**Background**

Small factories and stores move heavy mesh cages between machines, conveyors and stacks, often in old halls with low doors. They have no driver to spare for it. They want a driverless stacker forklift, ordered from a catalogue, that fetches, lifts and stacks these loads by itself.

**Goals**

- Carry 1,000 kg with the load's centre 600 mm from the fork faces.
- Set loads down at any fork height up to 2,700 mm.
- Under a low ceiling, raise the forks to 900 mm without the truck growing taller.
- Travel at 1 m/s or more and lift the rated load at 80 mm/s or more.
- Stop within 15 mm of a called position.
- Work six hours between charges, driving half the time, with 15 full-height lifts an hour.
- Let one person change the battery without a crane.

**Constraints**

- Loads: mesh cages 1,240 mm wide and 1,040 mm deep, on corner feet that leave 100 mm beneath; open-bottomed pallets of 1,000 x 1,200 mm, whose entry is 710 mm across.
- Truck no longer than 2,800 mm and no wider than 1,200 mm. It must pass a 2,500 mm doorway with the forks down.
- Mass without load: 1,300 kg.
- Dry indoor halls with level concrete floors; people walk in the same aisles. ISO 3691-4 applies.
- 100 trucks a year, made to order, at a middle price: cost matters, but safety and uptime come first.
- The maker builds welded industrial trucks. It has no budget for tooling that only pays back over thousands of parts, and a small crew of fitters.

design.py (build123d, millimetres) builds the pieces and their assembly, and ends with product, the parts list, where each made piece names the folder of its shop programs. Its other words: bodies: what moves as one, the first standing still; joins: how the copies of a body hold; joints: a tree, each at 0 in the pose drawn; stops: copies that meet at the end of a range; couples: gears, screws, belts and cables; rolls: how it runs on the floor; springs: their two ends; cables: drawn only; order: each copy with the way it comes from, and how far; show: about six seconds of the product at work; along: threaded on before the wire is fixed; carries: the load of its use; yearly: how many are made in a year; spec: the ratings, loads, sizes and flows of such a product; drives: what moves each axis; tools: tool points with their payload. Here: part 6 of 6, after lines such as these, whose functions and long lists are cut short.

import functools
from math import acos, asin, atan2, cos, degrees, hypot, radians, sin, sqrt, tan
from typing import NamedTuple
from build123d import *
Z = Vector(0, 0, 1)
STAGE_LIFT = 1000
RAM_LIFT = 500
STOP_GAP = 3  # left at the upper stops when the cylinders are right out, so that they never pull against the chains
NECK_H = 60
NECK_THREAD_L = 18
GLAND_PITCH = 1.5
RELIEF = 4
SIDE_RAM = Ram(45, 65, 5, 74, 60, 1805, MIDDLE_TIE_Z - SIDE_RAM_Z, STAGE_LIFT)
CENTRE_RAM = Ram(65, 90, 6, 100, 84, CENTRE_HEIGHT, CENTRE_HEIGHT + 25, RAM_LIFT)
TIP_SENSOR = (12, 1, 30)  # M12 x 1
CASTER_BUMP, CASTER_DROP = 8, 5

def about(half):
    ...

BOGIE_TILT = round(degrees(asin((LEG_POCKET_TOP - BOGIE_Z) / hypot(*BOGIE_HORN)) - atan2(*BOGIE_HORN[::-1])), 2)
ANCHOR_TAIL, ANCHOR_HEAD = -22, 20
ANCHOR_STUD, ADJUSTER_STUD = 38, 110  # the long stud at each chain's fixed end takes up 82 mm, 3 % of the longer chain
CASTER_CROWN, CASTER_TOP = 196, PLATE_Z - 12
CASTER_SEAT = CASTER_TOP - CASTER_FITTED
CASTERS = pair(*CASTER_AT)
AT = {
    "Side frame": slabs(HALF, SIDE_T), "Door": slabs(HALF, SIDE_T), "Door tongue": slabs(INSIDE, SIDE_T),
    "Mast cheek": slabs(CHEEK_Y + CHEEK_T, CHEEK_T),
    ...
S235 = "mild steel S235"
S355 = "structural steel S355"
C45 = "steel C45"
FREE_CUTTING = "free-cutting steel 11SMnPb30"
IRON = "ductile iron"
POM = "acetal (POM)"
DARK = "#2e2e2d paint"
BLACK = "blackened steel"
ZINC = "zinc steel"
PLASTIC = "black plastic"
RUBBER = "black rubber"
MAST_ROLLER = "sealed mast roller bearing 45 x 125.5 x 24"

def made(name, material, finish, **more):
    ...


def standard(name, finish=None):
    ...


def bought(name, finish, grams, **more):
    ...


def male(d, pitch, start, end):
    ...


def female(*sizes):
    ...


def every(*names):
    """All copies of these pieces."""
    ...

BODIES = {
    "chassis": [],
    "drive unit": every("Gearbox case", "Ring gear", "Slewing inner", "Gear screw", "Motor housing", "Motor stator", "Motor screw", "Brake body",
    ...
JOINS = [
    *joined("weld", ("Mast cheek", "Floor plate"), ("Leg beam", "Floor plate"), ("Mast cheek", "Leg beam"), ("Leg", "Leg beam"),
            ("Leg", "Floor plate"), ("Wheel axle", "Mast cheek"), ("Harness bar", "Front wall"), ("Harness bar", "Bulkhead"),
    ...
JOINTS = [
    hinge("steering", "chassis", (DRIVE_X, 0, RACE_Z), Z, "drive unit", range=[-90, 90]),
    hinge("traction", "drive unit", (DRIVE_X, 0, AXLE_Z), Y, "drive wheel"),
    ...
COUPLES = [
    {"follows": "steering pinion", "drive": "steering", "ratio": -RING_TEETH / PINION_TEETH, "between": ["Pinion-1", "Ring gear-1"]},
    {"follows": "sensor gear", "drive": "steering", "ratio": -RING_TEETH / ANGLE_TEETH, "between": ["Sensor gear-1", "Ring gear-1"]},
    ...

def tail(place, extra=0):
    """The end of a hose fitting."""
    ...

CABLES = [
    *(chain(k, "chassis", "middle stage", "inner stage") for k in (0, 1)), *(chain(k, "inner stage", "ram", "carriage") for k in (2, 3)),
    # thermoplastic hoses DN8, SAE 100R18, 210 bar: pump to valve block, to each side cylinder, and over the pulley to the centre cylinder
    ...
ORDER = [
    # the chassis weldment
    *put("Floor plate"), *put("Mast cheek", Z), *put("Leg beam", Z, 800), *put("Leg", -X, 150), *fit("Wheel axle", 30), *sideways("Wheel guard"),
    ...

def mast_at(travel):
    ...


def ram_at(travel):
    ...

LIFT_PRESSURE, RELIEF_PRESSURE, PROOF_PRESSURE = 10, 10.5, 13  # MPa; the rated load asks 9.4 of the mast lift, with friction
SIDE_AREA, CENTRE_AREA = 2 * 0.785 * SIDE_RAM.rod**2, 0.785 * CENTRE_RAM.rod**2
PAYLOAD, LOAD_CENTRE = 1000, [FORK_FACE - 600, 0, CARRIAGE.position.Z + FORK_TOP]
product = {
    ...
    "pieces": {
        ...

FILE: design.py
        "Roller outer": bought(MAST_ROLLER, BLACK, 1150),
        "Roller clip": bought("retaining clip DIN 471 45 x 1.75", BLACK, 8, material="spring steel", flexible=True),
        "Pad shim": bought("shim ring DIN 988 25 x 35 x 1", "steel", 4),
        "Side pad": made("Side pad", POM, PLASTIC),
        "Stop block": made("Stop block", S235, BLACK),
        "Stop screw": standard("ISO10642 M8x30", BLACK),
        "Stop pad": made("Stop pad", "rubber NBR", RUBBER),
        "Sheave": made("Sheave", C45, BLACK),
        "Pulley": made("Pulley", POM, PLASTIC),
        "Hose pulley": made("Hose pulley", POM, PLASTIC),
        "Spacer": made("Spacer", FREE_CUTTING, ZINC),
        "Sheave pin": made("Sheave pin", "alloy steel 42CrMo4", BLACK),
        "Cross pin": made("Cross pin", "alloy steel 42CrMo4", BLACK),
        "Circlip": bought("retaining clip DIN 471 25 x 1.2", BLACK, 2, material="spring steel", flexible=True),
        "Crosshead": made("Crosshead", C45, BLACK),
        "Crosshead set screw": standard("ISO4026 M6x8"),
        "Chain guard": made("Chain guard", S235, BLACK),
        "Chain guard screw": standard("ISO4762 M8x16", BLACK),
        "Adjusting anchor": bought("long leaf chain anchor bolt M16 for BL534, with pin", BLACK, 270,
                                   threads=[male(16, 2, ADJUSTER_STUD, ANCHOR_TAIL)]),
        "Chain anchor": bought("leaf chain anchor bolt M16 for BL534, with pin", BLACK, 160, threads=[male(16, 2, ANCHOR_STUD, ANCHOR_TAIL)]),
        "Anchor nut": standard("ISO4032 M16", BLACK),
        "Anchor lock nut": standard("ISO4035 M16", BLACK),
        "Side base": made("Side base", S355, DARK),
        "Side barrel": made("Side barrel", S355, DARK),
        "Side neck": made("Side neck", S355, DARK, threads=[female(SIDE_RAM.thread, GLAND_PITCH, NECK_H, NECK_H - NECK_THREAD_L)]),
        "Side gland": made("Side gland", IRON, BLACK, threads=[male(SIDE_RAM.thread, GLAND_PITCH, -RELIEF, 1 - NECK_THREAD_L)]),
        "Side guide": made("Side guide", IRON, "steel"),
        "Side plunger": made("Side plunger", "hardened shaft steel", "chrome"),
        "Side rod seal": bought("rod seal 45 x 53 x 6.5", "blue plastic", 6, material="rubber NBR"),
        "Side wiper": bought("wiper seal 45 x 51 x 3.5, 7 high", RUBBER, 3, material="rubber NBR"),
        "Side gland ring": standard("ORING 51x3"),
        "Centre base": made("Centre base", S355, DARK),
        "Centre barrel": made("Centre barrel", S355, DARK),
        "Centre neck": made("Centre neck", S355, DARK, threads=[female(CENTRE_RAM.thread, GLAND_PITCH, NECK_H, NECK_H - NECK_THREAD_L)]),
        "Centre gland": made("Centre gland", IRON, BLACK, threads=[male(CENTRE_RAM.thread, GLAND_PITCH, -RELIEF, 1 - NECK_THREAD_L)]),
        "Centre guide": made("Centre guide", IRON, "steel"),
        "Centre plunger": made("Centre plunger", "hardened shaft steel", "chrome"),
        "Centre rod seal": bought("rod seal 65 x 73 x 6.5", "blue plastic", 6, material="rubber NBR"),
        "Centre wiper": bought("wiper seal 65 x 71 x 3.5, 7 high", RUBBER, 3, material="rubber NBR"),
        "Centre gland ring": standard("ORING 74x3"),
        "Guide screw": standard("ISO4762 M12x40"),
        "Bleed screw": bought("bleed screw M5 with cone seat", ZINC, 3, threads=[male(5, 0.8, 0, -5)]),
        "Collar": made("Collar", S355, DARK),
        "Draw wire unit": bought("draw-wire encoder with CAN, 1,250 mm stroke, wire lengthened to suit", PLASTIC, 300),
        "Wire unit screw": standard("ISO4762 M4x10", BLACK),
        "Carriage cheek": made("Carriage cheek", S355, DARK),
        "Upper bar": made("Upper bar", S355, DARK),
        "Lower bar": made("Lower bar", S355, DARK),
        "Carriage post": made("Carriage post", S355, DARK),
        "Anchor plate": made("Anchor plate", S355, DARK),
        "Fork": made("Fork", S355, DARK),
        "Fork flank": made("Fork flank", S355, DARK),
        "Fork tip": made("Fork tip", S355, DARK),
        "Fork conduit": made("Fork conduit", S235, DARK),
        "Tip sensor": bought("photoelectric switch M12, 24 V", "steel", 25, threads=[male(*TIP_SENSOR[:2], 0, -TIP_SENSOR[2])]),
        "Backrest frame": made("Backrest frame", S235, DARK),
        "Backrest rail": made("Backrest rail", S235, DARK),
        "Backrest bar": made("Backrest bar", S235, DARK),
        "Backrest bolt": standard("ISO4017 M10x30", BLACK),
        "Load sensor": bought("photoelectric switch 24 V", PLASTIC, 40),
        "Junction box": bought("sensor junction box, four ways", PLASTIC, 90),
        "Sensor screw": standard("ISO4762 M4x10", BLACK),
        "Cage": bought("mesh box pallet 1240 x 1040", "#c9cacc paint", 65000, prop=True),
        "Carton": bought("carton of goods", "#b8a081 paint", 5000, material="card", prop=True),
    },
    "bodies": BODIES,
    "joins": JOINS,
    "joints": JOINTS,
    "couples": COUPLES,
    "springs": [{"copy": f"Caster spring-{k + 1}", "from": ["chassis", list(place.position + Z * CASTER_TOP)],
                 "to": [f"caster slide {k + 1}", list(place.position + Z * CASTER_SEAT)]} for k, place in enumerate(CASTERS)],
    "stops": [
        *({"joint": f"caster slide {k}", "at": at, "between": [f"Caster slide-{k}", f"Caster mount-{k}"]}
          for k in (1, 2) for at in (-CASTER_DROP, CASTER_BUMP)),
        *({"joint": f"bogie {k}", "at": at, "between": [f"Bogie plate-{2 * k}", f"Leg-{k}"]} for k in (1, 2) for at in about(BOGIE_TILT)),
        {"joint": "mast lift", "at": -STAGE_LIFT, "between": ["Middle foot-1", "Stop pad-1"]},
        {"joint": "mast lift", "at": 0, "between": ["Side guide-1", "Side gland-1"]},
        {"joint": "inner lift", "at": -STAGE_LIFT, "between": ["Inner foot-1", "Stop pad-3"]},
        {"joint": "inner lift", "at": STOP_GAP, "between": ["Roller outer-7", "Stop block-1"]},
        {"joint": "free lift", "at": -RAM_LIFT, "between": ["Centre guide-1", "Centre base-1"]},
        {"joint": "free lift", "at": 0, "between": ["Centre guide-1", "Centre gland-1"]},
        {"joint": "carriage lift", "at": -2 * RAM_LIFT, "between": ["Carriage cheek-1", "Stop pad-5"]},
        {"joint": "carriage lift", "at": STOP_GAP, "between": ["Roller outer-11", "Stop block-3"]},
    ],
    "drives": [
        {"joint": "steering", "by": ["Steering motor-1", "Steering shaft-1"], "rated": 215, "peak": 500, "speed": 45},
        {"joint": "traction", "by": ["Motor stator-1", "Motor rotor-1"], "rated": 135, "peak": 330, "speed": 600, "brake": True},
        # One pump feeds both lifts: the free lift needs less pressure and moves first. Their "brake" is the shut valves
        {"joint": "mast lift", "by": ["Side barrel-1", "Side plunger-1"], "rated": round(LIFT_PRESSURE * SIDE_AREA, -3),
         "peak": round(RELIEF_PRESSURE * SIDE_AREA, -3), "speed": 50, "brake": True},
        {"joint": "free lift", "by": ["Centre barrel-1", "Centre plunger-1"], "rated": round(LIFT_PRESSURE * CENTRE_AREA, -3),
         "peak": round(RELIEF_PRESSURE * CENTRE_AREA, -3), "speed": 50, "brake": True},
    ],
    "tools": [{"on": "Fork-1", "at": LOAD_CENTRE, "payload_kg": PAYLOAD}],
    "rolls": {"along": [-1, 0, 0], "driven_by": "traction",
              "wheels": [["traction", "Drive wheel-1"],
                         *([f"{name.lower()} {k + 1}", copy] for name in ("Caster wheel", "Leg roller") for k, copy in enumerate(every(name)))]},
    "carries": [{"on": every("Fork"), "newtons": 9.81 * PAYLOAD}],
    "cables": CABLES,
    "order": ORDER,
    "show": [
        {"move": mast_at(-STAGE_LIFT), "seconds": 1.3},
        {"move": ram_at(-395), "seconds": 0.8},  # forks at 300 mm, as for laden travel
        {"move": {"traction": 400}, "seconds": 1},
        {"move": {"steering": 90}, "seconds": 0.5},
        {"move": {"steering": 0}, "seconds": 0.5},
        {"move": {"traction": 0}, "seconds": 1},
        {"move": ram_at(0), "seconds": 0.8},
        {"move": mast_at(0), "seconds": 1.3},
    ],
    "spec": {"grams": 1405000, "volts": 24,
             "loads": [{"in": barrel, "bar": 10 * PROOF_PRESSURE} for barrel in every("Side barrel", "Centre barrel")],
             # through the valve block: from the pump's hose to those of the three cylinders
             "flows": [{"of": "hydraulic oil", "bar": 10 * RELIEF_PRESSURE, "in": list(tail(AT["Hose fitting"][1], -2)),
                        "out": list(tail(AT["Hose fitting"][k], -2)), "bore": 7} for k in (0, 2, 3)]},
}
